**Small six-axis robot arm for the workbench**

**Who needs it and why**
- Small workshops, laboratories and training centres that load machines, inspect parts and assemble by hand today.
- They have a bench and no fenced cell. They need an arm that two people can lift into place.

**What it must do**
- Payload: 3 kg at the tool face, gripper included.
- Reach: 690 mm from the waist axis to the tool face.
- Speed: waist, shoulder and elbow at least 130°/s; the three wrist axes at least 200°/s.
- Travel: waist 300° in all, wrist bend ±100°, tool roll 320° in all.
- Repeatability: within ±0.1 mm.
- Keeps its pose with full load when the power fails.
- Knows its position when switched on again, without a homing run.

**Limits**
- Foot within 220 × 190 mm, held by M8 bolts.
- No link wider than 210 mm, because arms work side by side.
- Mass at most 35 kg.
- Indoors, 5 to 50 °C, wiped clean.

**What it mates with**
- Tools to ISO 9409-1-31.5-4-M5.
- A separate controller on 220 V, which holds the amplifiers and the stop circuit. The arm draws about 400 W at work.
- The controller's cable, through a size 10B bulkhead connector with one locking lever (flange holes 83 × 32 mm).
- A small air valve of the user's, screwed on near the wrist with M4.

**Use and service**
- No cable outside the arm between connector and tool.
- Wear parts are adjusted and changed with the arm bolted to its bench.

**Volume**
- 200 a year.

# The design

## What 3 kg at 690 mm asks of each joint

I set the upper arm at 235 mm, elbow to wrist at 280 mm along and 41 mm across (283 mm direct), and wrist to tool face at 139 mm. The shoulder axis sits 35 mm ahead of the waist. Stretched out, that gives 35 + 235 + 283 + 139 = 692 mm.

The worst static case is the arm level and stretched:

- **Shoulder (J2):** payload 3 × 9.81 × 0.657 = 19 N m. The links, about 12 kg centred 0.28 m out, add 33 N m. Total 52 N m.
- **Elbow (J3):** payload 12 N m, links about 11 N m. Total 23 N m.
- **Forearm roll and wrist bend (J4 with the wrist bent out sideways, J5 stretched):** payload 4.1 N m, and the wrist's own weight about 0.7 N m. Total 4.8 N m.
- **Waist (J1):** no gravity. About 3.5 kg m² brought to 176°/s in 0.2 s needs 54 N m.
- **Tool roll (J6):** 3 kg held 50 mm off the axis needs 1.5 N m.

## Keeping it narrow, stiff and free of outside cables

| Choice | Taken | Loses, and why |
|---|---|---|
| Gears | strain wave, with built-in crossed roller bearings | Planetary: 1 arcmin of play is 0.2 mm at 692 mm |
| J2 motor | beside the joint, by belt | In line: the 118 mm motor would end 182 mm from the centre plane. With 86 mm on the other side the arm is 268 mm wide; the limit is 210 |
| Joints J2, J3, J5 | forks | One-sided: belt and harness must share one side, and the reducer's bearing takes all the tilt |
| Bodies | milled | Cast: every seat, bore and joint face still has to be milled, and 200 a year is few for the patterns |

So each fork has a belt tray on one side and a harness tray on the other, each under a cover. Belts drive J1 to J5; J6's 54 mm motor fits in the wrist barrel and drives directly.

## Six drives

| Axis | Motor, ratio | Needs, N m | Rated / peak, N m | Speed |
|---|---|---|---|---|
| J1 | 200 W, 102:1 | 54, accelerating | 45 / 127 | 176°/s |
| J2 | 400 W, 101:1 | 52 | 82 / 178 | 176°/s |
| J3 | 200 W, 121.5:1 | 23 | 44 / 96 | 148°/s |
| J4 | 100 W, 76.5:1 | 4.8 | 7 / 23 | 237°/s |
| J5 | 100 W, 75:1 | 4.8 | 7 / 23 | 237°/s |
| J6 | 50 W, 50:1 | 1.5 | 3.5 / 8.3 | 400°/s |

At top speed J4's motor turns at 3,020 rpm and J6's at 3,330. Both are over the rated 3,000 and under the limit of 5,000.

J2 and J3 have 1.5 N m brakes. Through the gearing that is 152 N m against 52, and 182 N m against 23. Behind J4's motor 11 mm is free, behind J6's 0.5 mm, and behind J5's runs the harness, so in the model these three lack the brakes that holding the pose needs.

At J2's peak the motor gives 178 / (101 × 0.7) = 2.5 N m. On the 24-tooth pulley's 19.1 mm pitch radius the belt pulls 131 N, still to be set against its maker's rating. Slots in the motor plates give 3 mm of travel for tension.

Sixteen M4 screws on a 77 mm circle carry J2's output. The peak is 178 / 0.0385 / 16 = 289 N a screw; 4 kN of clamping at a friction of 0.15 holds 600 N.

## Two bearings per fork that must not fight

The reducer locates each fork joint. On the idle side a thin ball bearing sits on a hollow stub. The J2 pair stands about 80 mm apart, so the waist's peak of 127 N m loads each side with about 1.6 kN. If the stub had a tight pilot as well, any error between the two bores would strain both bearings. It therefore has 0.3 mm of float a side, finds its centre by its bearing, and is then screwed tight.

Links have 0.5 mm of play a side in their forks, and the cheeks have lead-ins.

The J5 reducer is open on its input side. A flanged carrier closes it, with two 8 × 16 × 5 bearings, a lip seal and an O-ring. A steel spacer 0.15 mm longer than the carrier's rib takes the pressing force between the inner rings, so the balls stay free.

## Links cut from aluminium

The upper arm is a 65 mm neck with two bolted cheeks, 140 mm wide together. In one piece it would start as a 140 mm block and lose more than half its thickness along the neck. Two dowels and five M5 screws place each cheek.

At the neck's narrowest, the 19 mm drive-side wall alone is 87 mm deep. With the 30 mm harness channel taken right out it has a section modulus of 23,000 mm³. J2's peak of 178 N m gives 8 MPa, so stiffness decides, not strength.

| Pieces | Material | Process |
|---|---|---|
| Foot, drum, base top, shoulder, neck, cheeks, elbow, forearm, wrist housing | 6061-T6 | milled, anodised |
| Turntable, output housing, tool flange, J5 carrier, J1 nut ring | 6061-T6 | turned, then milled or drilled, anodised |
| Bearing stubs | 6061-T6 | turned, drilled, anodised |
| Six side covers, motor plates, harness bridge | 6061-T6 | milled, anodised |
| Lids, connector plate, socket plates and brackets, tie hanger | 5052-H32 sheet | laser cut, brackets bent, anodised |
| Cable sleeves, stub liners | acetal | turned |
| J5 input shaft, spacer | 42CrMo4 | turned; the shaft ground |
| Encoder board, cell board | FR4 | etched, placed |

Milling asks for inside corners that a cutter can reach: 10 mm radius in most deep rooms, 6 mm in the trays. Seats and threads are masked from the anodising, and bare screw seats also earth the covers.

Motors, reducers, belts, pulleys, bearings, seals, plugs and the size 10B connector are bought.

## A harness that twists inside

The bundle is 14.2 mm thick at the base. It rises through the hollow J1 reducer in a sleeve of 23 mm bore, and passes J2, J3 and J5 through their stubs and J4 through an 11 mm sleeve. At the three fork joints it takes a loose turn that winds and unwinds.

J1 twists it by about 520°/m and J4 by about 720°/m, so I specify cable rated for 450° in 0.5 m, or 900°/m. Its bends are drawn at only 3.3 cable diameters, tighter than such cable usually allows where it moves: the loops must grow, or a cable be found that is rated for it. It is tied down on both sides of every joint it crosses, seven places in all, which keeps the twist off the plugs.

Absolute encoders keep their turn counts on a 1.7 Ah cell. At 60 µA it lasts 28,000 hours, about three years. It lies under the shoulder's belt cover.

## Putting it together and getting back in

1. Join drum and base top. Build the waist on the J1 reducer, lower it in, and bolt it from below into its nut ring.
2. Add the J1 motor, harness bridge and board, plug in and tie the harness there, then fit foot and bottom cover.
3. Slide the upper arm into the shoulder fork. Push the reducer in from one side and the stub with its bearing from the other.
4. Mount the elbow the same way, then the forearm and the finished wrist.
5. Plug in the harness link by link on the way; last come the elbow cap, the remaining ties and the covers.

Tapped holes in the stub flanges jack them out again. J6's leads plug in inside the forearm, so the wrist comes off by itself.

## Check against the brief

The model that follows lacks the changes asked for above and below; all of them must be made before its release.

- **Payload 3 kg:** met on static torque with the wrist as modelled; the longer one asked for below must be checked again. J5's rated 7 N m lets the load's centre lie 75 mm in front of the tool face; a longer gripper lowers the payload.
- **Reach:** met, 692 mm.
- **Speed:** met; slowest are J3 at 148°/s against 130 and, in the wrist, J4 and J5 at 237°/s against 200. There is no fence, and the waist alone can swing the tool face at 3.07 × 0.692 = 2.1 m/s, shoulder, elbow and wrist bend together at 3.07 × 0.657 + 2.58 × 0.422 + 4.14 × 0.139 = 3.7 m/s, and all four at √(2.1² + 3.7²) = 4.3 m/s: the stop circuit needs a laser scanner that halts the arm before anyone is in reach, at a distance still to be worked out.
- **Travel:** met; 350°, ±120° and 360° against 300°, ±100° and 320°. The controller sets the limits. There are no hard stops, so a control fault could overtwist the harness. Each joint that the harness crosses needs one just past its range, sized for the moving arm; J1 and J4 may lose a few degrees, and J6 will, once the tool's wires cross it.
- **Repeatability:** to be tested.
- **Pose on power failure:** missed at the wrist. Shoulder and elbow hold. No weight turns the waist on a level bench, but caught in a swing it runs on without a brake; how far has to be worked out, and a brake would need a taller drum. J4 and J5 sink, slowly only if the controller shorts their windings, and an off-centre load can turn J6. All three need motors with brakes, and the harness more cores and larger plugs for them. Behind J4's longer motor the elbow cap would strike the upper arm when stretched out, so the upper arm must be longer; the wrist grows, the harness behind J5's motor moves, and the loads have to be worked out again, J5's first.
- **No homing:** met while the cell is changed in time.
- **Foot:** met, 191 × 166 mm inside 220 × 190, with four M8 holes.
- **Width:** met; the widest link is 140 + 2 × 23 = 186 mm.
- **Mass:** 25 kg by design. The drives could bring it to about 28 kg, still inside 35, and 14 kg for each of two people; to be weighed.
- **5 to 50 °C and 400 W:** to be tested, motor heat first. Standard motors and reducers of these kinds are usually rated to 40 °C, so their suppliers must give the derating for 50, or other types be chosen.
- **Wiped clean:** not shown. The outside is anodised and the cover screws are stainless, but covers and fork gaps have no seals; a trial with a wet cloth must show whether the covers need gaskets.
- **Tool, connector, valve:** met; the flange has four M5 threads on 31.5 mm, a 20 H7 recess and a 5 H7 pin hole, the connector's holes are 83 × 32 mm apart, and the forearm has four M4 threads, 20 × 30 mm apart.
- **No outside cables:** met for the arm's own cables, missed for the tool's. It has no wires or air line for the tool, so those of a valve or gripper run outside. The harness needs both, to the M4 threads and on to the tool; J4's 11 mm sleeve may prove too narrow and its reducer grow, and J6 needs a hollow drive.
- **Service on the bench:** missed for the J1 belt and the harness's plugs in the base, which are reached through the bottom hatch, and for the J1 reducer, whose screws are driven from below with the foot off. The drum needs a hatch on each side, because the J1 motor's plate is screwed down on both sides of the motor; their size, the stiffness they cost and a way for a key to the reducer's screws have to be worked out. The other belts and the cell are reached under covers and the elbow cap.
- **200 a year:** suits milling, with no moulds or patterns.

Reducer outlines are rounded from standard sizes. Their seats must be checked against the supplier's drawings before metal is cut.

design.py (build123d, millimetres) builds the pieces and their assembly, and ends with product, the parts list, where each made piece names the folder of its shop programs. Part 1 of 4:

FILE: design.py
"""Six-axis desk robot arm, 3 kg, with a milled and anodised aluminium body.

Each link is drawn in its own frame: x forward, y across, z up. Belts run on the +y side, the harness on the -y side.
"""
import functools
import math
from dataclasses import dataclass, replace

from build123d import *


# ---------------------------------------------------------------- axes and pose
J2_X, J2_Z = 35, 360
UPPER_ARM_LENGTH = 235
ELBOW_OFFSET = 41
FOREARM_LENGTH = 280
WRIST_LENGTH = 139
ELBOW_ANGLE, WRIST_ANGLE = 40.5, -37.5
DRIVE, IDLE = 1, -1

WORLD = Location()
UPPER = Pos(J2_X, 0, J2_Z)
ELBOW = UPPER * Pos(0, 0, UPPER_ARM_LENGTH) * Rot(0, ELBOW_ANGLE, 0)
FORE = ELBOW * Pos(FOREARM_LENGTH, 0, ELBOW_OFFSET)
WRIST = FORE * Rot(0, WRIST_ANGLE, 0)
FRAMES = {"base": WORLD, "shoulder": WORLD, "upper arm": UPPER, "elbow": ELBOW, "forearm": FORE, "wrist": WRIST, "tool": WRIST}

LEAD_IN = 0.5
PILOT_PLAY = 0.03  # taken off each spigot
FORK_PLAY = 0.5  # between a link and each cheek of its fork
FORK_LEAD = (0.8, 3)  # lead-in at the tip of each cheek: depth, length
MARK_D, MARK_DEPTH, MARK_LENGTH = 3.2, 0.3, 4.5  # zero lines, cut with a ball

# ---------------------------------------------------------------- base
FOOT_BACK, FOOT_HALF, FOOT_THICK, FOOT_CORNER, FOOT_COVE = -108, 83, 18, 16, 9
FOOT_RELIEF, FOOT_RELIEF_DEPTH, FOOT_CHAMFER = 60, 0.5, 0.8
BENCH_HOLES, BENCH_SEAT_D = (126, 138), 18  # DIN 974 spot faces, for M8 heads on washers
BENCH_PIN_D, BENCH_PINS = 6, ((72, 0), (-92, -67))  # the arm goes back on the same spot after service
DRUM_R, DRUM_BOTTOM, DRUM_TOP, DRUM_BLEND = 76, 33, 120, 10
BOX_BACK, BOX_HALF, BOX_CORNER, BOX_TOP, BOX_CHAMFER = -107, 59, 5, 146, 8
COLLAR_R, COLLAR_TOP, COLLAR_COVE = 65, 162, 10.5
ZERO_RIB, RIB_COVE, FLUTE_D, FLUTE_DEPTH, FLUTE_ENDS = 10, 4.2, 9, 0.9, (147, 173)  # a flute in rib and turntable marks J1's zero
DRUM_WALL, BOX_BACK_WALL, FOOT_WALL, FOOT_FLOOR = 10, 8, 11.5, 9
DRUM_BAND_D, DRUM_BAND = 146, (50, 106)  # the wall is thinned between its tapped holes
BOX_POCKETS, BOX_POCKET_DEPTH = ((-98, -60, -33, 33), (-98, -76, -47, 47)), 21
COLLAR_BORE, COLLAR_FLOOR = 123, 146
NUT_RING, NUT_RING_LIP, NUT_RING_PLAY = (92, 114, 10), 2.5, 0.2  # takes the bolts through the J1 reducer's ring: bore, outside, thickness
HATCH_D, HATCH_BAY, HATCH_LAP, HATCH_RECESS = 100, (-78, 45), 11, 4.5  # the bay opens the way to the J1 belt's screws
PLATE_SHEET, THIN_SHEET, THICK_SHEET = 1.52, 1.9, 3.04
CONNECTOR_Z, CONNECTOR_PLATE = 83, (100, 60)
CONNECTOR_FLANGE, CONNECTOR_HOLES, CONNECTOR_CUTOUT = (93, 43, 4), (83, 32), (66, 35)  # size 10B bulkhead housing
CONNECTOR_BODY, LEVER_PIVOT = (73, 35, 20), 18.5
BOARD_SIZE, BOARD_HOLES, BOARD_HOLE_D, BOARD_CORNER = (70, 36, 1.6), (62, 28), 3.2, 4

# ---------------------------------------------------------------- side covers
RIM_THICK, RIM_WIDTH, CROWN_R = 2.5, 1.5, 11
SCALLOP_R, SCALLOP_BLEND, STEP_COVE = 5.8, 3, 4.2
TRAY_WALL, TRAY_BOSS_R, TRAY_CORNER = 4, 9, 6
COVER_POCKETS = ((TRAY_WALL, TRAY_BOSS_R, 9), (9, 11, 3))  # wall, boss radius, metal left above
J3_RELIEF_D, J3_RELIEF = 92, 6  # the J3 reducer reaches into its cover


@dataclass(frozen=True)
class Fork:
    """A forked link and its pair of covers."""
    chain: tuple  # outline, anticlockwise: a circle (x, z, r), the radius that joins it to the next, ...; hollow radii are negative
    gap: float  # half the room between the cheeks
    half: float  # half the width over the cheeks
    screws: tuple
    crown: float  # height of the cover
    step: tuple  # circle of the curved step; the cover is lower inside it
    drop: float


BARREL, BARREL_R = (-55.5, 119), 58
HUB2_R, HUB3_R, HUB5_R = 62, 53, 40
SHOULDER_BOTTOM = 192
SHOULDER_FORK = Fork(
    chain=((-56, SHOULDER_BOTTOM + 8, 8), 0, (60, SHOULDER_BOTTOM + 12, 12), 600, (94, 298, -23), 0, (J2_X, J2_Z, HUB2_R), -70, (-4, 250, 60), 0),
    gap=33, half=63, screws=((J2_X, 418.5), (-35, 301), (-59.5, 218), (64, 204), (66, 301)), crown=23, step=(245, 168, 238), drop=1.5)
UPPER_FORK = Fork(
    chain=((*BARREL, BARREL_R), -120, (0, UPPER_ARM_LENGTH, HUB3_R), 370),
    gap=45.5, half=70, screws=((-57, 238), (-106.5, 132), (-4.5, 110), (23, 187)), crown=23, step=(204, -79.5, 336.5), drop=1.5)
FORE_FORK = Fork(
    chain=((-147, 0, 44), -380, (0, 0, HUB5_R), 1000),
    gap=34.5, half=46, screws=((-133, 38), (-8.5, 35.5), (-15, -33), (-129, -34.5)), crown=22, step=(20, 120.5, 161), drop=0.8)

# ---------------------------------------------------------------- turntable and shoulder
TABLE_BOTTOM, TABLE_TOP, TABLE_FLAT, TABLE_PAD_R = 163, 190, 70.5, 70
TABLE_LUG_WIDTH, TABLE_LUG_R = 20, 78.5
TABLE_SLOT_R, TABLE_SLOT_ARC, TABLE_SLOT_WIDTH, TABLE_SLOT_DEPTH = 55, 54, 18, 20  # lightening
TABLE_WELL, TABLE_WELL_DEPTH = (43, 65), 19  # inside the reducer's bolt circle
PANEL_HALF, PANEL_ARC = 42, ((70, 197), (75.3, 240), (70, 292))
SLOT_FRONT_Z, SLOT_BACK_Z, SLOT_STEP_X, SLOT_CORNER = 290.5, 305, -6, 10
HUB2_RELIEF_D = 2 * HUB2_R + 2  # clears the slot's corners where the upper arm's hub turns
SHOULDER_FLOOR, SHOULDER_CEILING, SHOULDER_WEB = 204, 286, 39  # motor room
TROUGH, TROUGH_FLOOR = (-34, 36), 196.5  # harness way under the J2 motor
SHOULDER_TRAYS = {DRIVE: 51, IDLE: 39}  # floors
DEEP_CORNER = 10  # inside radius of deep pockets

# ---------------------------------------------------------------- upper arm
NECK_HALF = SHOULDER_FORK.gap - FORK_PLAY
NECK_FRONT, NECK_BACK = ((37, 48), (9, 90), (1, 122)), ((-88, 73), (-66, 45), (-60, 10))
NECK_BEVEL, NECK_BEVEL_CIRCLE = 3, (72, 111, 65)
CROTCH_R, CROTCH_COVE = 87, 10
LID_LEAN, LID_EDGES, LID_INNER_R = 35, (-19, 50), 49
CHANNEL_WIDTH, CHANNEL_START, CHANNEL_FLOOR = 30, 52, 26
HUB_ROOM_D, HUB_ROOM_Y = 114, (-17, 13.5)  # the hub is hollow behind the J2 bearing seat
UNDERCUT_D, UNDERCUT_AT = 60, 33  # harness way from there to the channel
NECK_ROOM_START, BARREL_ROOM = 64, 23  # neck and barrel are hollow at the same depth
UPPER_TRAYS = {DRIVE: 57, IDLE: 51.5}  # floors
HUB_WEB = 6

# ---------------------------------------------------------------- elbow
ELBOW_HALF, ELBOW_FRONT, ELBOW_ROOF_R = UPPER_FORK.gap - FORK_PLAY, 76.5, 42
ELBOW_BACK = ((-2, 22, 64), 0, (-20.5, 1.5, 60), 90, (-45.5, -17.5, 30), 0)
CHIN_R, CHIN_FLARE, CHIN_BLEND, CAP_EDGE_R = 51, 9, 10, 8
CHIN_LUG, CHIN_LUG_Z = (7, 8), -13.5  # carries J4's zero line
J3_MARK_ANGLE, HUB_HOLE_ANGLE, HUB_HOLE_Y = 15, 45, 38  # below the level
CAP_SEAM_TOP, CAP_SEAM_BOTTOM = (-11, 77), (-22, -41)
CAP_SEAM = ((-22, CAP_SEAM_TOP[1] - 25, 25), 75, (-31, CAP_SEAM_BOTTOM[1] + 26, 26), 0)
CAP_RELIEF = 0.3  # at the ends of its lips, so that the cap seats on the curved seam
ELBOW_ROOM, ELBOW_WALL_X = (-30, 70, 12), 38  # z from and to, corner radius, and its floor
CAP_POCKETS = ((-24, 36, -67), (-18, 20, -74))  # z from, z to, floor x

# ---------------------------------------------------------------- forearm and wrist
ROOT_X, ROOT_R, ROOT_TAPER, ROOT_BLEND = ELBOW_FRONT + 1 - FOREARM_LENGTH, 45, ((-172, 45), (-135, 40)), 4.2
FORE_CROTCH, FORE_CROTCH_CORNER = -68, 6
FORE_TRAY, FORE_WEB, FORE_ROOM, FORE_ROOM_CORNER = 39, 30, (-177, -76), 8.2
ACCESS_D, ACCESS_LID = 50, (55, 66)  # the way of a 250 mm hex driver to the J4 screws
VALVE_HOLES, VALVE_AT, HOSE_CLIP_AT = (20, 30), Pos(-94, 0, 45.3), Pos(-120, 0, -41)  # tapped for the user's valve or cable bracket
WRIST_HALF, WRIST_R, WRIST_BLEND = FORE_FORK.gap - FORK_PLAY, 39.5, 4.2
J5_LUG_WIDTH, J5_LUG_R, J5_LUG_LENGTH, J5_LUG_COVE = 8, 42.5, 5, 1.7  # the two lugs are flush when the tool points down
BARREL_D, BARREL_END = 67, 80
NOSE_D, NOSE_COLLAR, NOSE_LENGTH = 54, 15.5, 47
J6_ROOM_D, J6_ROOM_FLOOR, J6_SPIGOT_D, J6_SPIGOT, J6_WEB = 53, 36.5, 56, 2.5, (11, 19.5)
WRIST_ROOM_D, WRIST_ROOM_END, WRIST_WAY_D, WRIST_WAY_Y = 34, 2.5, 25, -13
TOOL_CIRCLE, TOOL_RECESS_D, TOOL_RECESS, TOOL_PIN = 31.5, 20, 9.5, 5  # ISO 9409-1-31.5-4-M5; 6.5 stay free over the screws' heads
TOOL_WEB, FLANGE_DOWEL, FLANGE_DOWEL_X = 3, (2.5, 6), 8.5  # the dowel clocks the flange on J6
FLANGE_SLOT, FLANGE_SLOT_X = (1, 2.52), 8.2  # its radial slot leaves the centring to the pilot: length between centres, width


# ---------------------------------------------------------------- drives
@dataclass(frozen=True)
class Reducer:
    """A strain wave unit: the ring stands on z = 0, the output points to -z and the input to +z."""
    ring_d: float
    ring: float
    out_d: float
    out: float
    wave_d: float
    shaft_d: float
    shaft_end: float
    bore: float
    ring_circle: float
    out_circle: float
    screw: float
    ring_count: int
    out_count: int
    cover: tuple = None  # of the input: diameter, height over the ring, depth in it


@dataclass(frozen=True)
class Frame:
    """A servo motor frame size: the flange's face is z = 0 and the shaft points to +z."""
    side: float
    corner_d: float
    flange: float
    pilot_d: float
    circle: float
    screw: float
    shaft_d: float
    shaft: float
    encoder: float
    plate: float


@dataclass(frozen=True)
class Belt:
    pitch: float
    length: float
    width: float
    small: int
    large: int

    def tip_r(self, teeth):
        return teeth * self.pitch / math.tau - {3: 0.38, 5: 0.57}[self.pitch]

    @property
    def centres(self):
        free = self.length - (self.small + self.large) * self.pitch / 2
        return (free + math.sqrt(free ** 2 - 2 * ((self.large - self.small) * self.pitch / math.pi) ** 2)) / 4


# Pilots and bolt circles are those of the standard sizes, and all rings have plain holes; lengths are rounded
REDUCERS = {
    1: Reducer(110, 20, 85, 21, 61, 38, 34.5, 29, 102, 77, 4, 12, 16, (61, 3, 3)),
    2: Reducer(110, 20, 85, 21, 61, 14, 40, 0, 102, 77, 4, 12, 16, (61, 3, 3)),
    3: Reducer(90, 19, 70, 15, 49, 10, 34.5, 0, 84, 62, 3, 12, 16, (76, 4, 6)),
    4: Reducer(70, 16, 50, 20, 35, 20, 32.5, 14, 64, 44, 3, 8, 8, (35, 3, 3)),
    5: Reducer(70, 16, 50, 7, 35, 6, 0, 0, 64, 44, 3, 8, 8),
    6: Reducer(48, 8, 24, 19, 27, 8, 0, 0, 41, 13.5, 3, 6, 6)}
FRAME_60 = Frame(60, 80, 7, 50, 70, 5, 14, 30, 20, 6)
FRAME_40 = Frame(40, 52, 4, 30, 46, 3, 8, 25, 17, 4)
MOTORS = {1: (FRAME_60, 72), 2: (FRAME_60, 118), 3: (FRAME_60, 100), 4: (FRAME_40, 68), 5: (FRAME_40, 68), 6: (FRAME_40, 54)}  # frame, length
BELTS = {1: Belt(5, 270, 12, 20, 40), 2: Belt(5, 370, 12, 24, 30), 3: Belt(5, 380, 9, 20, 30), 4: Belt(3, 186, 9, 24, 36), 5: Belt(3, 318, 9, 24, 36)}
PLATES = {2: ((92, 64), (79, 24)), 3: ((64, 94), (32, 80)), 4: ((57, 42), (48, 16)), 5: ((42, 68), (24, 57))}  # size, slot pattern; J1 shares J2's
WINDOW_60, WINDOW_40, SLOT_TRAVEL = (66, 68), (43, 46), 3
IDLE_BEARINGS = {2: (70, 90, 10), 3: (55, 72, 9), 5: (25, 37, 7)}  # bore, outside, width
STUBS = {2: (108, 4.5, 92, 63), 3: (89, 3.5, 76, 49), 5: (52, 3.5, 38, 20)}  # flange diameter and thickness, pilot, bore
STUB_PLAY, STUB_GRIP, BEARING_FLOAT = 0.6, 0.012, 0.8  # the reducer locates the joint: a stub centres itself by its bearing, which slides in the link
LINER_WALL, LINER_PLAY, LINER_COLLAR, LINER_NOSE, LINER_BARB = 1, 0.1, (2, 1.5), 2, 0.4  # snap-in guards in the stubs' bores
INPUT_BEARING, CARRIER_D, CARRIER_PILOT_D, CARRIER_FLANGE, CARRIER_ENDS = (8, 16, 5), 52, 36, 4, (-7.5, 11)  # J5 input
CARRIER_NOSE_D, CARRIER_RIM_Z, CARRIER_LAND = 33, -7.1, 0.8  # outside its nose the carrier stands back from the flexspline's mouth
INPUT_SPACER, END_PLAY = (8.1, 10, 5), 0.15  # the inner rings are pressed up to the spacer; the carrier's rib is shorter, so the balls stay free
LIP_SEAL, LIP_SQUEEZE = (10, 17, 3), 0.15  # on the fast shafts of J5 and J6: shaft, seat, width
WAVE_GAP, WAVE_WIDTH = 1, 6
SLEEVES = {1: (26, 23, 38, 3, 95), 4: (13, 11, 22, 2, 62)}  # outside, bore, collar diameter and thickness, length
SLEEVE_PLAY = 0.05  # a side; the collar is nipped, which keeps the sleeve off the running shaft
SHAFT_FLAT, SHAFT_SHOULDER, PULLEY_FLANGE, PULLEY_HUB = 0.5, 4, 1, 6  # hubs stop on a shoulder of the motor's shaft
J1_PULLEY_BORE, J1_PULLEY_PILOT, J1_PULLEY_CIRCLE = 27, 3, 33.5  # it is screwed to the end of the hollow shaft
SHAFT_KEYS = {14: (5, 3), 10: (3, 1.8)}  # DIN 6885: side of the key, and its depth in the shaft
MOTOR_KEY, INPUT_KEYS = 22, {2: 12, 3: 8}  # lengths
MOTOR_PILOT = 2.5  # its height
GROMMET, GROMMET_PITCH = (7, 4), 11  # where a motor's two leads leave it


@dataclass(frozen=True)
class Coupling:
    """A keyed, latching wire-to-wire pair: the wired socket snaps from behind into a plate whose front is z = 0, and the plug comes from +z."""
    rating: str
    plug: tuple  # width, height, length
    length: float  # of the socket
    slim: bool = False  # the latch is on the socket, so that the plug passes the J4 sleeve beside three cables

    @property
    def section(self):
        return self.plug[0] + 2 * SOCKET_WALL, self.plug[1] + 2 * SOCKET_WALL

    @property
    def mouth(self):
        return self.length - SOCKET_TAIL

    @property
    def end(self):
        return self.mouth + self.plug[2] / 2


SOCKET_WALL, SOCKET_TAIL, SOCKET_PLAY, SOCKET_BARB, LATCH_WIDTH = 1.1, 4, 0.15, 0.65, 3.4
SOCKET_EAR, LATCH_ARM = 11, 0.9  # length of the springy walls, and thickness of the latch
COUPLINGS = {  # the outlines of Mini-Fit Jr. and Micro-Fit 3.0 housings, and of slim in-line housings for narrow tubes
    "Trunk": Coupling("24 way, 4.2 mm pitch, 600 V 6 A", (51.6, 9.6, 19.6), 24),
    "Large power": Coupling("6 way, 4.2 mm pitch, 600 V 9 A", (13.8, 9.6, 19.6), 24),
    "Small power": Coupling("4 way, 4.2 mm pitch, 600 V 9 A", (9.6, 9.6, 19.6), 24),
    "Encoder": Coupling("8 way, 3 mm pitch, 250 V 5 A", (12.8, 8.3, 14), 17),
    "Slim power": Coupling("4 way, 2.2 mm pitch, 250 V 3 A", (5.2, 5.2, 14), 19, slim=True),
    "Slim encoder": Coupling("8 way, 1.5 mm pitch, 100 V 1 A", (4.2, 6.6, 12), 18, slim=True)}
PLUGS_OF = {
    "trunk": ("Trunk",), **dict.fromkeys((1, 2, 3), ("Large power", "Encoder")), 4: ("Small power", "Encoder"), **dict.fromkeys((5, 6), ("Slim power", "Slim encoder"))}
SOCKET_X = {"trunk": (0,), 1: (-9, 9), 2: (-9, 9), 3: (-9, 9), 4: (9, -8), 5: (4.8, 14), 6: (-4.8, -14)}  # of power and encoder on their plate
BRACKET_HALF, BRACKET_LEG, BRACKET_BEND, BRACKET_ROW, BRACKET_HOLE = 20, 24, 1.6, 14, (7, 19)
SOCKET_PLATES = {"Base": ("trunk", 31, (17, -12)), "Elbow": (4, 19, (22, -4))}  # sockets, half length, place of a hole
SOCKET_PLATE_HALF, SOCKET_PLATE_CORNER = 9.5, 4
CELL, HOLDER, HOLDER_TAB, HOLDER_HOLES, CELL_HEIGHT = (17, 33.5), (43, 19, 2), (3, 3, 0.4), 17, 12.5  # 3.6 V ER17335 backup cell and its holder
CELL_BOARD, CELL_BOARD_SOCKET = (-27, 40, -11, 11), (33, -5)  # under the holder, with the cell's fuse, resistor and diode
CELL_GROMMET = (5, 8, 11, 3)  # bore, hole, flange, wall
EARTH_WASHER = (4.3, 8, 0.5)  # its teeth bite through the anodising
LUG_THICK, LUG_REACH, LUG_HEIGHT = 1, 8, 11


def facing(origin, z_dir, x_dir=(1, 0, 0)):
    """A place whose z axis points along z_dir."""
    return Location(Plane(origin, x_dir, z_dir))


def on_side(way, y, x=0, z=0):
    """A place on the drive or idle side of a link, looking outward."""
    return facing((x, way * y, z), (0, way, 0))


def forward(x, z=0, y=0):
    """A place that looks along a link."""
    return facing((x, y, z), (1, 0, 0), (0, 1, 0))


FLIP = Rot(180, 0, 0)
J2_BELT_LEAN = 21.5
J3_BELT_LEAN = math.degrees(math.atan2(-BARREL[0], UPPER_ARM_LENGTH - BARREL[1]))
CHANNEL_LEAN = math.degrees(math.atan2(-BARREL[0], BARREL[1]))
J2_MOTOR = (J2_X - BELTS[2].centres * math.sin(math.radians(J2_BELT_LEAN)), J2_Z - BELTS[2].centres * math.cos(math.radians(J2_BELT_LEAN)))
J3_MOTOR = (-BELTS[3].centres * math.sin(math.radians(J3_BELT_LEAN)), UPPER_ARM_LENGTH - BELTS[3].centres * math.cos(math.radians(J3_BELT_LEAN)))
NOSE_AT = forward(BARREL_END)
CARRIER_AT = on_side(DRIVE, FORE_TRAY)
CARRIES = {1: "base", 2: "shoulder", 3: "upper arm", 4: "elbow", 5: "forearm", 6: "wrist", 7: "tool"}
REDUCER_AT = {  # in the frame of the link that holds the ring
    1: Pos(0, 0, 149) * FLIP,
    2: on_side(DRIVE, 41.5, J2_X, J2_Z),
    3: on_side(DRIVE, 53, 0, UPPER_ARM_LENGTH),
    4: forward(61, ELBOW_OFFSET) * FLIP,
    5: on_side(DRIVE, FORE_FORK.gap - REDUCERS[5].out) * FLIP,
    6: NOSE_AT * Pos(0, 0, J6_WEB[1] + REDUCERS[6].ring) * FLIP}
NUT_RING_AT = REDUCER_AT[1] * FLIP
J1_FLOOR = REDUCER_AT[1].position.Z - REDUCERS[1].ring - DRUM_TOP
RING_ON = {**CARRIES, 5: "wrist"}
OUTPUT_ON = {**{n: CARRIES[n + 1] for n in REDUCERS}, 5: "forearm"}
OUTPUT_TURN = {3: ELBOW_ANGLE, 5: WRIST_ANGLE}
OUTPUT_AT = {n: FRAMES[OUTPUT_ON[n]].inverse() * FRAMES[RING_ON[n]] * REDUCER_AT[n] * Pos(0, 0, -r.out) * Rot(0, 0, OUTPUT_TURN.get(n, 0)) for n, r in REDUCERS.items()}
MOTOR_AT = {
    1: Pos(-BELTS[1].centres, 0, 89) * Rot(0, 0, 90),
    2: on_side(DRIVE, SHOULDER_TRAYS[DRIVE], *J2_MOTOR),
    3: on_side(DRIVE, UPPER_TRAYS[DRIVE], *J3_MOTOR) * Rot(0, 0, J3_BELT_LEAN),
    4: forward(12, ELBOW_OFFSET - BELTS[4].centres) * Rot(0, 0, 180),
    5: on_side(DRIVE, FORE_TRAY, -BELTS[5].centres) * Rot(0, 0, 90),
    6: NOSE_AT * Pos(0, 0, J6_WEB[0]) * Rot(0, 0, -90)}
BELT_PLANE = {1: 18.5, 2: 23, 3: 25.5, 4: 18.5, 5: 18}  # from the motor's face
LEAD_SIDE = {1: 0, 2: 90, 3: -90, 4: 0, 5: 0, 6: 0}  # how each motor is turned on its plate
POSTS = {1: DRUM_TOP - MOTOR_AT[1].position.Z - FRAME_60.plate, 4: ELBOW_WALL_X - MOTOR_AT[4].position.X - FRAME_40.plate}
LONG_POST = 45
SOCKET_POSTS = {"Base": 60, "Elbow": LONG_POST, "Forearm": 60}
BRIDGE_SPAN, BRIDGE_BAR, BRIDGE_X = 108, 10, 26  # holds the harness under J1, so that its twist stays off the plugs
BRIDGE_AT = Pos(BRIDGE_X, 0, DRUM_TOP - POSTS[1] - BRIDGE_BAR)
CONNECTOR_PLATE_AT = facing((BOX_BACK, 0, CONNECTOR_Z), (-1, 0, 0), (0, -1, 0))
CONNECTOR_AT = CONNECTOR_PLATE_AT * Pos(0, 0, THICK_SHEET)
HATCH_AT = Pos(0, 0, HATCH_RECESS - THIN_SHEET)
BOARD_AT = facing((BRIDGE_X + BOARD_HOLES[1] / 2, 0, DRUM_TOP - LONG_POST), (0, 0, -1), (0, 1, 0))  # its sockets look at the hatch
LID_AT = on_side(IDLE, NECK_HALF - THICK_SHEET)
ACCESS_AT = forward(FORE_CROTCH)
STUB_AT = {2: on_side(IDLE, SHOULDER_TRAYS[IDLE], J2_X, J2_Z), 3: on_side(IDLE, UPPER_TRAYS[IDLE], 0, UPPER_ARM_LENGTH), 5: on_side(IDLE, FORE_TRAY)}
STUB_REACH = {2: SHOULDER_TRAYS[IDLE] - NECK_HALF, 3: UPPER_TRAYS[IDLE] - ELBOW_HALF, 5: FORE_TRAY - WRIST_HALF}
BARREL_TRAY = on_side(IDLE, UPPER_TRAYS[IDLE], *BARREL) * Rot(0, 0, -J3_BELT_LEAN)
ELBOW_WALL = facing((ELBOW_WALL_X, 0, ELBOW_OFFSET), (-1, 0, 0), (0, 0, -1))
FORE_FLOOR = on_side(IDLE, -FORE_WEB)
BRACKET_AT = {
    1: BRIDGE_AT * facing((-BRIDGE_BAR / 2, -BOARD_HOLES[0] / 2, BRIDGE_BAR / 2 - BRACKET_HOLE[1]), (-1, 0, 0), (0, -1, 0)),
    2: on_side(IDLE, SHOULDER_TRAYS[IDLE], 44, 272),
    3: BARREL_TRAY * Pos(-20, 43, 0)}
FORE_BRACKET_AT = FORE_FLOOR * Pos(-153, 7, SOCKET_POSTS["Forearm"])  # both ends of its couplings lie open under the cover
SOCKET_PLATE_AT = {
    "Base": Rot(0, 0, 5) * Pos(0, 46, DRUM_TOP - SOCKET_POSTS["Base"]) * FLIP,
    "Elbow": ELBOW_WALL * Pos(0, -18, SOCKET_POSTS["Elbow"])}
BRACKET_FRONT = facing((0, 0, BRACKET_ROW), (0, -1, 0))
PLATE_FRONT = ({n: BRACKET_AT.get(n, FORE_BRACKET_AT) * BRACKET_FRONT for n in (*BRACKET_AT, 5, 6)}
               | {SOCKET_PLATES[name][0]: at * Pos(0, 0, PLATE_SHEET) for name, at in SOCKET_PLATE_AT.items()})
PLUGGED_ON = {**CARRIES, "trunk": "base", 6: "forearm"}
CELL_BOARD_AT = on_side(DRIVE, SHOULDER_TRAYS[DRIVE], 52, 255) * Rot(0, 0, 90)  # under the shoulder's belt cover
HOLDER_AT = CELL_BOARD_AT * Pos(0, 0, BOARD_SIZE[2])
CELL_LEAD_HOLE = on_side(DRIVE, SHOULDER_WEB + CELL_GROMMET[3], 30, 212)
EARTH_AT = {  # each link up to the forearm has its own earth screw
    "Base": Pos(-8, -59, DRUM_TOP) * Rot(0, 180, 0),
    "Shoulder": on_side(IDLE, -SHOULDER_WEB, 52, 255) * Rot(0, 0, 180),
    "Upper arm": BARREL_TRAY * Pos(-39, -6, 0) * Rot(0, 0, 90),
    "Elbow": ELBOW_WALL * Pos(0, -27, 0),
    "Forearm": FORE_FLOOR * Pos(-114, 31, 0)}

# ---------------------------------------------------------------- anchors of the harness
THIN_CABLE, THICK_CABLE, ENCODER_TRUNK, CELL_LEAD, EARTH_WIRE, EARTH_LINK = 3.5, 4.5, 5.5, 2.5, 2.8, 1.8
MOUNT_SIZE, MOUNT_FLOOR, MOUNT_SEAT, MOUNT_SADDLE_R = (14, 9, 9), 2, 7, 10
MOUNT_BAR = (4.4, 6.2, 1.2)  # the tie passes under two bars: x, z, radius
TIE_WIDTH, TIE_THICK, TIE_HEAD = 3.6, 1.1, (5, 6, 4)
WRAP_WIDTH, WRAP_THICK, WRAP_SQUEEZE = 10, 1.5, 0.3
HANGER_SHEET, HANGER_WIDTH, HANGER_DROP, HANGER_HOLES = 4.76, 20, 40, 11  # the low tie gives J1's twist more length
HANGER_AT = BRIDGE_AT * facing((-BRIDGE_BAR / 2, 0, BRIDGE_BAR / 2), (-1, 0, 0), (0, 1, 0))


@dataclass(frozen=True)
class Anchor:
    """Where the harness, wrapped in rubber tape, is tied down on a saddle; it runs along y, above the foot."""
    body: str
    foot: Location
    post: float
    bundle: float  # across the cables, which lie touching

    @property
    def place(self):
        return self.foot * Pos(0, 0, self.post)

    @property
    def flat(self):
        """Two cables lie side by side; more make a round bundle."""
        return self.bundle == 2 * THIN_CABLE

    @property
    def height(self):
        return MOUNT_SEAT + WRAP_THICK - WRAP_SQUEEZE + (THIN_CABLE if self.flat else self.bundle) / 2

    def chain(self, more):
        if self.flat:
            return [link for way in (1, -1) for link in ((way * THIN_CABLE / 2, self.height, THIN_CABLE / 2 + more), 0)]
        return [(0, self.height, self.bundle / 2 + more), 0]


ANCHORS = {  # one on each side of every joint that the harness crosses
    "Base": Anchor("base", HANGER_AT * Pos(0, HANGER_DROP, HANGER_SHEET) * Rot(0, 0, 180), 0, 14.2),
    "Shoulder": Anchor("shoulder", on_side(IDLE, SHOULDER_TRAYS[IDLE], -13, 301) * Rot(0, 0, -40), 10, 14.2),
    "Upper arm": Anchor("upper arm", BARREL_TRAY * Pos(24, 43, 0), 10, 12.1),
    "Elbow": Anchor("elbow", ELBOW_WALL * Pos(14, 22, 0) * Rot(0, 0, 90), 30, 10.5),
    "Root": Anchor("forearm", FORE_FLOOR * Pos(-158, 0, 0) * Rot(0, 0, -90), 18, 8.5),
    "Forearm": Anchor("forearm", on_side(IDLE, FORE_TRAY, -55, 22) * Rot(0, 0, -90), 0, 7),
    "Wrist": Anchor("wrist", on_side(IDLE, -WRIST_ROOM_END, 10) * Rot(0, 0, -90), 0, 7)}

# ---------------------------------------------------------------- screws and holes
PITCH = {2.5: 0.45, 3: 0.5, 4: 0.7, 5: 0.8, 8: 1.25}
CLEARANCE = {2.5: 2.9, 3: 3.4, 4: 4.5, 5: 5.5, 8: 9}
COARSE_CLEARANCE = {3: 3.6, 4: 4.8}
HEAD_D = {2.5: 4.5, 3: 5.5, 4: 7, 5: 8.5, 8: 13}
COUNTERBORE = {3: 6.5, 4: 7.6, 5: 9.5, 8: 14}
KEY = {2.5: 2, 3: 2.5, 4: 3, 5: 4, 8: 6}
WASHERS = {3: (7, 0.5), 4: (9, 0.8)}
POST_SIZES = {3: (5.5, 6), 4: (8, 8)}  # across flats, length of the stud
DOWEL_D, DOWEL_LENGTH = 4, 10
DOWEL_TIGHT, DOWEL_FREE = 3.98, 4.03  # stock dowel reamers, under and over size
JOURNAL_GRIP = 0.005  # the middle of a ground k5 journal


@dataclass(frozen=True)
class Holes:
    """Equal holes, each running along -z from its place."""
    kind: str  # drill, flat, tap, ream or seat
    places: list
    d: float
    depth: float
    through: bool = False
    counterbore: tuple = None  # diameter, and height above the place
    countersink: float = 0
    fit: str = "H7"  # of reamed holes and seats, on the size as drawn

    def moved(self, place):
        return replace(self, places=[place * p for p in self.places])

    def from_behind(self):
        return replace(self, places=[p * Pos(0, 0, -self.depth) * FLIP for p in self.places])

    @property
    def drill_d(self):
        return round(self.d - PITCH[self.d] + 0.001, 2 if self.d < 3 else 1) if self.kind == "tap" else round(self.d - 0.2, 1) if self.kind == "ream" else self.d

    @property
    def drill_depth(self):
        return self.depth + (0 if self.through else 2.5 * PITCH[self.d] if self.kind == "tap" else 1 if self.kind == "ream" else 0)


@dataclass(frozen=True)
class Screws:
    """Equal screws: each place is the seat of a head, and grip is what the shank passes before its thread bites."""
    size: float
    length: float
    grip: float
    places: list
    standard: str = "ISO4762"
    rise: float = 0  # height of a hexagon post, which stands in place of the head

    def moved(self, place):
        return replace(self, places=[place * p for p in self.places])

    def clear(self, sunk=0):
        return Holes("drill", self.places, CLEARANCE[self.size], self.grip, True, (COUNTERBORE[self.size], sunk) if sunk else None,
                     2.24 * self.size if self.standard == "ISO10642" else 0)

    def tapped(self, through=0):
        depth = through or self.length - self.grip + 2 * PITCH[self.size]
        return Holes("tap", [p * Pos(0, 0, -self.grip) for p in self.places], self.size, depth, bool(through))


def ring_of(circle, count, at=WORLD, start=None):
    start = 180 / count if start is None else start
    return [at * Rot(0, 0, start + 360 * k / count) * Pos(circle / 2, 0, 0) for k in range(count)]


def grid_of(size, at=WORLD):
    return [at * Pos(i * size[0] / 2, j * size[1] / 2, 0) for i in (-1, 1) for j in (-1, 1)]


def on_wall(angles, box_x, at):
    """Places in the middle of the drum's wall and of the box's sides."""
    return ([at * Rot(0, 0, way * a) * Pos(DRUM_R - DRUM_WALL / 2, 0, 0) for a in angles for way in (1, -1)]
            + [at * Pos(box_x, way * (BOX_HALF - DRUM_WALL / 2), 0) for way in (1, -1)])


def round_barrel(points, way, y):
    """Places round the upper arm's barrel, given across and along the J3 belt."""
    spots = [Vector(*BARREL) + Vector(*p).rotate(Axis.Z, -J3_BELT_LEAN) for p in points]
    return [on_side(way, y, p.X, p.Y) for p in spots]


def seat(place, d, depth, through=False):
    """A bored seat with a lead-in."""
    return Holes("seat", [place], d, depth, through, countersink=d + 2 * LEAD_IN)


def dowel_holes(name, tight):
    """Dowels are pressed into the piece below their places and slide into the one above."""
    places = [p if tight else p * FLIP for p in DOWELS[name][1]]
    return Holes("ream", places, DOWEL_TIGHT if tight else DOWEL_FREE, DOWEL_LENGTH / 2 + 0.5, countersink=DOWEL_D + 0.6)


def output_screws(n, length, grip):
    r = REDUCERS[n]
    return Screws(r.screw, length, grip, ring_of(r.out_circle, r.out_count, OUTPUT_AT[n] * FLIP * Pos(0, 0, grip)))


def ring_screws(n, length, floor=0, from_output=False):
    """Through the ring's plain holes; at J1 they first pass the floor that the ring stands on."""
    r = REDUCERS[n]
    return Screws(r.screw, length, r.ring + floor, ring_of(r.ring_circle, r.ring_count, REDUCER_AT[n] * (FLIP if from_output else Pos(0, 0, r.ring + floor))))


def motor_screws(frame):
    return Screws(frame.screw, {5: 12, 3: 8}[frame.screw], frame.flange, ring_of(frame.circle, 4, FLIP * Pos(0, 0, frame.flange)))


def plate_screws(n, size, length):
    """Their captive washers bridge the plate's slots."""
    plate, slots = MOTORS[n][0].plate, PLATES[max(n, 2)][1]
    return Screws(size, length, plate, grid_of(slots, MOTOR_AT[n] * (FLIP if n in POSTS else Pos(0, 0, plate))), "ISO10644")


def posts_under(screws, rise, which=slice(None)):
    """Male-female hexagon posts, screwed in first, that take these screws."""
    return Screws(screws.size, POST_SIZES[screws.size][1], 0, [p * Pos(0, 0, -screws.grip - rise) for p in screws.places[which]], "post", rise)


def sheet_screws(x, y):
    return Screws(3, 6, PLATE_SHEET, [Pos(way * x, y, PLATE_SHEET) for way in (-1, 1)])


def stub_screws(n):
    size, length, circle, count = {2: (4, 10, 100, 6), 3: (3, 8, 83, 6), 5: (3, 8, 45, 4)}[n]
    return Screws(size, length, STUBS[n][1], ring_of(circle, count, Pos(0, 0, STUBS[n][1]), start=0))


def stub_holes(n):
    """Coarse holes let the stub float; two of its screws, put in the threads between, jack it out with its bearing."""
    s = stub_screws(n)
    count = len(s.places)
    return [replace(s.clear(), d=COARSE_CLEARANCE[s.size]), Holes("tap", [Rot(0, 0, 180 / count) * p for p in s.places[::count // 2]], s.size, s.grip, True)]


def cover_screws(fork, way):
    return Screws(3, 8, RIM_THICK, [on_side(way, fork.half + RIM_THICK, x, z) for x, z in fork.screws])


CHEEK_SCREWS, CHEEK_DOWELS, CHEEK_GRIP = ((-42, 24), (-38.5, -28), (-2, -46), (41, -5), (39, 30)), ((-41, 6), (40, 14)), 11
CAP_TOP_SCREW, CAP_BOTTOM_SCREW, CAP_GRIP = -16.5, -28, 3.5
DRUM_DOWELS = [Pos(DRUM_R - DRUM_WALL / 2, 0, 0), Pos(-68, BOX_HALF - DRUM_WALL / 2, 0)]
DOWELS = {  # body and places in the parting face
    "Foot dowel": ("base", [Pos(0, 0, DRUM_BOTTOM) * p for p in DRUM_DOWELS]),
    "Drum dowel": ("base", [Pos(0, 0, DRUM_TOP) * p for p in DRUM_DOWELS]),
    "Shoulder dowel": ("shoulder", [Pos(x, y, SHOULDER_BOTTOM) for x, y in ((52, 0), (-48, 20))]),
    "Drive cheek dowel": ("upper arm", round_barrel(CHEEK_DOWELS, DRIVE, NECK_HALF)),
    "Idle cheek dowel": ("upper arm", round_barrel(CHEEK_DOWELS, IDLE, NECK_HALF))}
LID_SCREWS = Screws(3, 8, THICK_SHEET, [Rot(0, 0, a) * Pos(55.5, 0, THICK_SHEET) for a in (84, 138)], "ISO10642")
HATCH_SCREWS = Screws(3, 6, THIN_SHEET, [FLIP * Rot(0, 0, a) * Pos((HATCH_D + HATCH_LAP) / 2, 0, 0) for a in (-90, -30, 30, 90)]
                      + [FLIP * Pos(HATCH_BAY[0] - HATCH_LAP / 2, y, 0) for y in (-25, 25)], "ISO7380")
ACCESS_SCREWS = Screws(3, 8, THIN_SHEET, ring_of(57, 2, Pos(0, 0, THIN_SHEET)), "ISO7380")
CONNECTOR_PLATE_SCREWS = Screws(3, 8, THICK_SHEET, grid_of((51, 50), Pos(0, 0, THICK_SHEET)), "ISO7380")
CONNECTOR_SCREWS = Screws(4, 12, CONNECTOR_FLANGE[2] + THICK_SHEET, grid_of(CONNECTOR_HOLES, Pos(0, 0, CONNECTOR_FLANGE[2])), "ISO7380")
BRIDGE_SCREWS = Screws(4, 16, BRIDGE_BAR, ring_of(BRIDGE_SPAN, 2, FLIP))
HANGER_SCREWS = Screws(3, 12, HANGER_SHEET, ring_of(HANGER_HOLES, 2, Pos(0, 0, HANGER_SHEET), start=0))
MOUNT_SCREW = Screws(3, 6, MOUNT_FLOOR, [Pos(0, 0, MOUNT_FLOOR)], "ISO7380")
BOARD_SCREWS = Screws(3, 6, BOARD_SIZE[2], grid_of(BOARD_HOLES, BOARD_AT * Pos(0, 0, BOARD_SIZE[2])), "ISO7380")
HOLDER_SCREWS = Screws(3, 10, HOLDER[2] + BOARD_SIZE[2], ring_of(HOLDER_HOLES, 2, Pos(0, 0, HOLDER[2]), start=0), "ISO7380")
NOSE_SCREWS = Screws(2.5, 20, NOSE_COLLAR, ring_of(61, 8, Pos(0, 0, NOSE_COLLAR), start=0))
SCREWS_ON = {
    "base": {
        "Foot screw": Screws(5, 25, DRUM_BOTTOM - FOOT_THICK, on_wall((45, 105), -92, Pos(0, 0, FOOT_THICK) * FLIP)),
        "Base top screw": Screws(4, 25, 17, on_wall((30, 60, 90, 120), -84, Pos(0, 0, DRUM_TOP + 17))),
        "Bottom cover screw": HATCH_SCREWS.moved(HATCH_AT),
        "Board screw": BOARD_SCREWS,
        "Short board post": posts_under(BOARD_SCREWS, LONG_POST - POSTS[1] - BRIDGE_BAR, slice(0, 4, 2)),
        "Long board post": posts_under(BOARD_SCREWS, LONG_POST, slice(1, 4, 2)),
        "Connector plate screw": CONNECTOR_PLATE_SCREWS.moved(CONNECTOR_PLATE_AT),
        "Connector screw": CONNECTOR_SCREWS.moved(CONNECTOR_AT),
        "J1 ring screw": ring_screws(1, 40, J1_FLOOR),
        "J1 motor screw": motor_screws(FRAME_60).moved(MOTOR_AT[1]),
        "J1 plate screw": plate_screws(1, 4, 16),
        "Hanger screw": HANGER_SCREWS.moved(HANGER_AT),
        "Bridge screw": BRIDGE_SCREWS.moved(BRIDGE_AT),
        "Bridge post": posts_under(BRIDGE_SCREWS, POSTS[1]).moved(BRIDGE_AT)},
    "shoulder": {
        "J1 output screw": output_screws(1, 20, 13),
        "Shoulder screw": Screws(8, 25, 12, grid_of((90, 90), Pos(0, 0, SHOULDER_BOTTOM - 12) * FLIP)),
        "J2 ring screw": ring_screws(2, 28),
        "Cell holder screw": HOLDER_SCREWS.moved(HOLDER_AT),
        "J2 stub screw": stub_screws(2).moved(STUB_AT[2]),
        "J2 motor screw": motor_screws(FRAME_60).moved(MOTOR_AT[2]),
        "J2 plate screw": plate_screws(2, 4, 16),
        "Shoulder belt cover screw": cover_screws(SHOULDER_FORK, DRIVE),
        "Shoulder cable cover screw": cover_screws(SHOULDER_FORK, IDLE)},
    "upper arm": {
        "J2 output screw": output_screws(2, 12, HUB_WEB),
        "Neck lid screw": LID_SCREWS.moved(LID_AT),
        "Drive cheek screw": Screws(5, 20, CHEEK_GRIP, round_barrel(CHEEK_SCREWS, DRIVE, NECK_HALF + CHEEK_GRIP)),
        "Idle cheek screw": Screws(5, 20, CHEEK_GRIP, round_barrel(CHEEK_SCREWS, IDLE, NECK_HALF + CHEEK_GRIP)),
        "J3 ring screw": ring_screws(3, 25),
        "J3 stub screw": stub_screws(3).moved(STUB_AT[3]),
        "J3 motor screw": motor_screws(FRAME_60).moved(MOTOR_AT[3]),
        "J3 plate screw": plate_screws(3, 4, 12),
        "Upper arm belt cover screw": cover_screws(UPPER_FORK, DRIVE),
        "Upper arm cable cover screw": cover_screws(UPPER_FORK, IDLE)},
    "elbow": {
        "J3 output screw": output_screws(3, 12, HUB_WEB),
        "J4 ring screw": ring_screws(4, 22, from_output=True),
        "J4 motor screw": motor_screws(FRAME_40).moved(MOTOR_AT[4]),
        "J4 plate screw": plate_screws(4, 3, 10),
        "Cap top screw": Screws(3, 10, CAP_GRIP, [Pos(CAP_TOP_SCREW, 0, CAP_SEAM_TOP[1] + CAP_GRIP)]),
        "Cap bottom screw": Screws(3, 10, CAP_GRIP, [Pos(CAP_BOTTOM_SCREW, 0, CAP_SEAM_BOTTOM[1] - CAP_GRIP) * FLIP])},
    "forearm": {
        "J4 output screw": output_screws(4, 30, FORE_ROOM[0] - OUTPUT_AT[4].position.X),
        "Forearm lid screw": ACCESS_SCREWS.moved(ACCESS_AT),
        "J5 output screw": output_screws(5, 16, FORE_TRAY - FORE_FORK.gap + CARRIER_FLANGE),
        "J5 stub screw": stub_screws(5).moved(STUB_AT[5]),
        "J5 motor screw": motor_screws(FRAME_40).moved(MOTOR_AT[5]),
        "J5 plate screw": plate_screws(5, 3, 10),
        "Forearm belt cover screw": cover_screws(FORE_FORK, DRIVE),
        "Forearm cable cover screw": cover_screws(FORE_FORK, IDLE)},
    "wrist": {
        "J5 ring screw": ring_screws(5, 22, from_output=True),
        "J6 motor screw": motor_screws(FRAME_40).moved(MOTOR_AT[6]),
        "J6 ring screw": ring_screws(6, 16, from_output=True),
        "Output housing screw": NOSE_SCREWS.moved(NOSE_AT)},
    "tool": {"J6 output screw": output_screws(6, 8, TOOL_WEB)}}

for _name, _anchor in ANCHORS.items():
    _screws = SCREWS_ON[_anchor.body][f"{_name} mount screw"] = MOUNT_SCREW.moved(_anchor.place)
    if _anchor.post:
        SCREWS_ON[_anchor.body][f"{_name} mount post"] = posts_under(_screws, _anchor.post)
for _n, _rise in POSTS.items():
    SCREWS_ON[CARRIES[_n]][f"J{_n} motor post"] = posts_under(SCREWS_ON[CARRIES[_n]][f"J{_n} plate screw"], _rise)
for _n, _place in BRACKET_AT.items():
    SCREWS_ON[CARRIES[_n]][f"J{_n} bracket screw"] = sheet_screws(*BRACKET_HOLE).moved(_place)
for _name, _place in SOCKET_PLATE_AT.items():
    _screws = sheet_screws(*SOCKET_PLATES[_name][2]).moved(_place)
    SCREWS_ON[_name.lower()] |= {f"{_name} plate screw": _screws, f"{_name} plate post": posts_under(_screws, SOCKET_POSTS[_name])}
_screws = sheet_screws(*BRACKET_HOLE).moved(FORE_BRACKET_AT)
SCREWS_ON["forearm"] |= {"Forearm bracket screw": _screws, "Forearm bracket post": posts_under(_screws, SOCKET_POSTS["Forearm"])}
for _name, _place in EARTH_AT.items():
    SCREWS_ON[_name.lower()][f"{_name} earth screw"] = Screws(4, 8, LUG_THICK + EARTH_WASHER[2], [_place * Pos(0, 0, LUG_THICK + EARTH_WASHER[2])])
SCREWS = {name: screws for table in SCREWS_ON.values() for name, screws in table.items()}


def pilot_seat(n, depth):
    """The recess that takes a reducer's output."""
    return seat(OUTPUT_AT[n] * Pos(0, 0, depth), REDUCERS[n].out_d, depth)


def web_holes(n):
    """Clearance holes in the floor of that recess."""
    return SCREWS[f"J{n} output screw"].clear().from_behind()


def bearing_seat(n, half):
    return seat(on_side(IDLE, half), IDLE_BEARINGS[n][1], IDLE_BEARINGS[n][2] + BEARING_FLOAT)


def ring_seat(n, fork, way):
    """The counterbore in a cheek that takes a reducer's ring or a stub's flange."""
    x, y, z = (REDUCER_AT if way == DRIVE else STUB_AT)[n].position
    return seat(on_side(way, fork.half, x, z), REDUCERS[n].ring_d, fork.half - abs(y))


def zero_mark(place):
    return Holes("drill", [place], 2, 0.6)


def zero_line(edge, radius):
    """The place of the ball's centre where a zero line starts; the line runs along z, on a face that lies radius out along x."""
    return edge * Pos(radius + MARK_D / 2 - MARK_DEPTH, 0, 0)


ZERO_LINES = {  # they meet in pairs when the upper arm stands upright and the forearm level
    "Shoulder": [zero_line(on_side(DRIVE, SHOULDER_FORK.gap, J2_X, J2_Z), HUB2_R)],
    "Upper arm neck": [zero_line(on_side(DRIVE, NECK_HALF) * FLIP, HUB2_R)],
    "Idle cheek": [zero_line(on_side(IDLE, UPPER_FORK.gap, 0, UPPER_ARM_LENGTH) * Rot(0, 0, -J3_MARK_ANGLE), HUB3_R)],
    "Elbow housing": [zero_line(on_side(IDLE, ELBOW_HALF) * Rot(0, 0, -J3_MARK_ANGLE) * FLIP, HUB3_R), zero_line(Pos(0, 0, ELBOW_OFFSET - ROOT_R) * FLIP, ELBOW_FRONT)],
    "Forearm": [zero_line(forward(ROOT_X) * Rot(0, 0, -90), ROOT_R)]}
FLANGE_FACE = WRIST_LENGTH - BARREL_END
FLANGE_DOWEL_AT = Pos(FLANGE_DOWEL_X, 0, FLANGE_FACE - TOOL_RECESS)
J6_MARK = Rot(0, 0, 135) * facing((NOSE_D / 2, 0, NOSE_LENGTH), (1, 0, 0), (0, 0, 1))
HOLES = {
    "Foot": [
        Holes("flat", grid_of(BENCH_HOLES, Pos(0, 0, FOOT_THICK + FOOT_COVE))[:2], BENCH_SEAT_D, FOOT_COVE),
        SCREWS["Foot screw"].clear(sunk=FOOT_THICK), SCREWS["Bottom cover screw"].tapped(FOOT_FLOOR - HATCH_RECESS), dowel_holes("Foot dowel", tight=True),
        Holes("ream", [Pos(*p) * FLIP for p in BENCH_PINS], BENCH_PIN_D, 8, countersink=BENCH_PIN_D + 0.6),
        Holes("drill", grid_of(BENCH_HOLES, Pos(0, 0, FOOT_THICK)), CLEARANCE[8], FOOT_THICK, True, countersink=10.5)],
    "Base drum": [
        SCREWS["Foot screw"].tapped(), SCREWS["Base top screw"].tapped(), SCREWS["Connector plate screw"].tapped(BOX_BACK_WALL),
        SCREWS["Connector screw"].tapped(BOX_BACK_WALL + 1), dowel_holes("Foot dowel", tight=False), dowel_holes("Drum dowel", tight=True)],
    "Base top": [
        seat(Pos(0, 0, COLLAR_FLOOR), REDUCERS[1].ring_d, COLLAR_FLOOR - DRUM_TOP - J1_FLOOR),
        SCREWS["Base top screw"].clear(sunk=14), replace(SCREWS["J1 ring screw"].clear(), depth=J1_FLOOR), SCREWS["J1 motor post"].tapped(),
        *(SCREWS[name].tapped() for name in ("Bridge post", "Long board post", "Base plate post", "Base earth screw")), dowel_holes("Drum dowel", tight=False)],
    "Harness bridge": [BRIDGE_SCREWS.clear(), *(SCREWS[name].tapped(BRIDGE_BAR).moved(BRIDGE_AT.inverse()) for name in ("Hanger screw", "J1 bracket screw", "Short board post"))],
    "Tie hanger": [HANGER_SCREWS.clear()],
    "J1 nut ring": [SCREWS["J1 ring screw"].tapped(NUT_RING[2]).moved(NUT_RING_AT.inverse())],
    "Turntable": [
        SCREWS["J1 output screw"].clear(sunk=9), SCREWS["Shoulder screw"].clear(sunk=17), dowel_holes("Shoulder dowel", tight=True)],
    "Shoulder": [
        ring_seat(2, SHOULDER_FORK, DRIVE), ring_seat(2, SHOULDER_FORK, IDLE),
        seat(STUB_AT[2], STUBS[2][2], SHOULDER_TRAYS[IDLE] - SHOULDER_FORK.gap, True),
        Holes("flat", [Pos(0, 0, SHOULDER_BOTTOM) * FLIP], SLEEVES[1][0] + 2, SHOULDER_FLOOR - SHOULDER_BOTTOM, True),
        SCREWS["Shoulder screw"].tapped(), dowel_holes("Shoulder dowel", tight=False),
        SCREWS["J2 ring screw"].tapped(REDUCER_AT[2].position.Y - SHOULDER_FORK.gap), SCREWS["J2 stub screw"].tapped(SHOULDER_TRAYS[IDLE] - SHOULDER_FORK.gap),
        SCREWS["J2 plate screw"].tapped(SHOULDER_TRAYS[DRIVE] - SHOULDER_WEB),
        SCREWS["Shoulder belt cover screw"].tapped(), SCREWS["Shoulder cable cover screw"].tapped(),
        SCREWS["Cell holder screw"].tapped(), SCREWS["Shoulder earth screw"].tapped(SHOULDER_TRAYS[DRIVE] - SHOULDER_WEB).from_behind(),
        Holes("drill", [CELL_LEAD_HOLE], CELL_GROMMET[1], CELL_GROMMET[3], True, (CELL_GROMMET[2] + 3, SHOULDER_TRAYS[DRIVE] - CELL_LEAD_HOLE.position.Y))],
    "Upper arm neck": [
        pilot_seat(2, NECK_HALF - OUTPUT_AT[2].position.Y), bearing_seat(2, NECK_HALF),
        web_holes(2), SCREWS["Neck lid screw"].tapped(),
        SCREWS["Drive cheek screw"].tapped(), SCREWS["Idle cheek screw"].tapped(),
        dowel_holes("Drive cheek dowel", tight=True), dowel_holes("Idle cheek dowel", tight=True)],
    "Drive cheek": [
        ring_seat(3, UPPER_FORK, DRIVE), SCREWS["J3 ring screw"].tapped(REDUCER_AT[3].position.Y - UPPER_FORK.gap).from_behind(), SCREWS["J3 plate screw"].tapped(),
        SCREWS["Drive cheek screw"].clear(sunk=UPPER_TRAYS[DRIVE] - NECK_HALF - CHEEK_GRIP), dowel_holes("Drive cheek dowel", tight=False),
        SCREWS["Upper arm belt cover screw"].tapped()],
    "Idle cheek": [
        seat(STUB_AT[3], STUBS[3][2], UPPER_TRAYS[IDLE] - UPPER_FORK.gap, True),
        SCREWS["J3 stub screw"].tapped(UPPER_TRAYS[IDLE] - UPPER_FORK.gap).from_behind(), SCREWS["Upper arm earth screw"].tapped(),
        SCREWS["J3 bracket screw"].tapped(UPPER_TRAYS[IDLE] - UPPER_FORK.gap).from_behind(),
        SCREWS["Idle cheek screw"].clear(sunk=UPPER_TRAYS[IDLE] - NECK_HALF - CHEEK_GRIP), dowel_holes("Idle cheek dowel", tight=False),
        SCREWS["Upper arm cable cover screw"].tapped()],
    "Elbow housing": [
        pilot_seat(3, ELBOW_HALF - OUTPUT_AT[3].position.Y), web_holes(3), bearing_seat(3, ELBOW_HALF),
        seat(forward(ELBOW_FRONT, ELBOW_OFFSET), REDUCERS[4].ring_d, ELBOW_FRONT - REDUCER_AT[4].position.X + REDUCERS[4].ring),
        SCREWS["Cap top screw"].tapped(CAP_SEAM_TOP[1] - ELBOW_ROOM[1]), SCREWS["Cap bottom screw"].tapped()],
    "Elbow cap": [SCREWS["Cap top screw"].clear(sunk=6), SCREWS["Cap bottom screw"].clear(sunk=6)],
    "Forearm": [
        pilot_seat(4, OUTPUT_AT[4].position.X - ROOT_X), web_holes(4),
        Holes("drill", [OUTPUT_AT[4] * Pos(0, 0, -SLEEVES[4][3])], 14, SCREWS["J4 output screw"].grip - SLEEVES[4][3], True, SLEEVES[4][2:4]),
        Holes("flat", [ACCESS_AT], ACCESS_D, FORE_CROTCH - FORE_ROOM[1] + 2, True), SCREWS["Forearm lid screw"].tapped(),
        seat(CARRIER_AT, CARRIER_PILOT_D, FORE_TRAY - FORE_FORK.gap, True), seat(STUB_AT[5], STUBS[5][2], FORE_TRAY - FORE_FORK.gap, True),
        Holes("drill", ring_of(REDUCERS[5].out_circle, REDUCERS[5].out_count, OUTPUT_AT[5] * FLIP * Pos(0, 0, FORE_TRAY - FORE_FORK.gap)), CLEARANCE[3], FORE_TRAY - FORE_FORK.gap, True),
        SCREWS["J5 stub screw"].tapped(FORE_TRAY - FORE_FORK.gap), SCREWS["J5 plate screw"].tapped(FORE_TRAY - FORE_WEB),
        SCREWS["Forearm mount screw"].tapped(FORE_TRAY - FORE_FORK.gap),
        *(SCREWS[name].tapped(FORE_TRAY - FORE_WEB).from_behind() for name in ("Root mount post", "Forearm bracket post", "Forearm earth screw")),
        Holes("tap", grid_of(VALVE_HOLES, VALVE_AT), 4, 6.5, True), Holes("tap", [HOSE_CLIP_AT * FLIP], 4, 10, True),
        SCREWS["Forearm belt cover screw"].tapped(), SCREWS["Forearm cable cover screw"].tapped()],
    "Wrist housing": [
        seat(on_side(DRIVE, WRIST_HALF), REDUCERS[5].ring_d, WRIST_HALF - REDUCER_AT[5].position.Y + REDUCERS[5].ring), bearing_seat(5, WRIST_HALF),
        seat(NOSE_AT, J6_SPIGOT_D, J6_SPIGOT + 0.5), SCREWS["Output housing screw"].tapped(),
        Holes("flat", [forward(J6_ROOM_FLOOR, 0, WRIST_WAY_Y)], WRIST_WAY_D, J6_ROOM_FLOOR - 8)],
    "Output housing": [
        NOSE_SCREWS.clear().from_behind(), SCREWS["J6 motor screw"].tapped().moved(NOSE_AT.inverse()),
        SCREWS["J6 ring screw"].tapped(J6_WEB[1] - J6_WEB[0]).moved(NOSE_AT.inverse()).from_behind(),
        zero_mark(J6_MARK * Pos(-2, 0, 0))],
    "Tool flange": [
        SCREWS["J6 output screw"].clear().moved(NOSE_AT.inverse()),
        Holes("tap", ring_of(TOOL_CIRCLE, 4, Pos(0, 0, FLANGE_FACE)), 5, 8),
        Holes("ream", [Pos(0, TOOL_CIRCLE / 2, FLANGE_FACE)], TOOL_PIN, 6, countersink=TOOL_PIN + 0.6), zero_mark(J6_MARK * Pos(2.5, 0, 0))],
    "J5 input carrier": [Holes("drill", ring_of(REDUCERS[5].out_circle, REDUCERS[5].out_count, Pos(0, 0, CARRIER_FLANGE)), CLEARANCE[3], CARRIER_FLANGE, True)],
    "Neck lid": [LID_SCREWS.clear()],
    "Connector plate": [CONNECTOR_PLATE_SCREWS.clear(), CONNECTOR_SCREWS.clear()],
    "Forearm lid": [ACCESS_SCREWS.clear()],
    "Bottom cover": [HATCH_SCREWS.clear()]}
JIG_HOLES = {  # at the foot of deep rooms, aslant, or tapped in sheet
    "Tie hanger": [SCREWS["Base mount screw"].tapped(HANGER_SHEET).moved(HANGER_AT.inverse())],
    "Shoulder": [SCREWS["J2 bracket screw"].tapped(), SCREWS["Shoulder mount post"].tapped()],
    "Idle cheek": [SCREWS["Upper arm mount post"].tapped()],
    "Elbow housing": [
        replace(SCREWS["J4 ring screw"].tapped(), depth=8.5), SCREWS["J4 motor post"].tapped(),
        *(SCREWS[name].tapped(REDUCER_AT[4].position.X - REDUCERS[4].ring - ELBOW_WALL_X).from_behind() for name in ("Elbow plate post", "Elbow mount post", "Elbow earth screw")),
        Holes("drill", [Rot(0, HUB_HOLE_ANGLE, 0) * forward(HUB3_R, 0, HUB_HOLE_Y)], 4, 8, countersink=5)],
    "Wrist housing": [SCREWS["J5 ring screw"].tapped(), SCREWS["Wrist mount screw"].tapped()]}
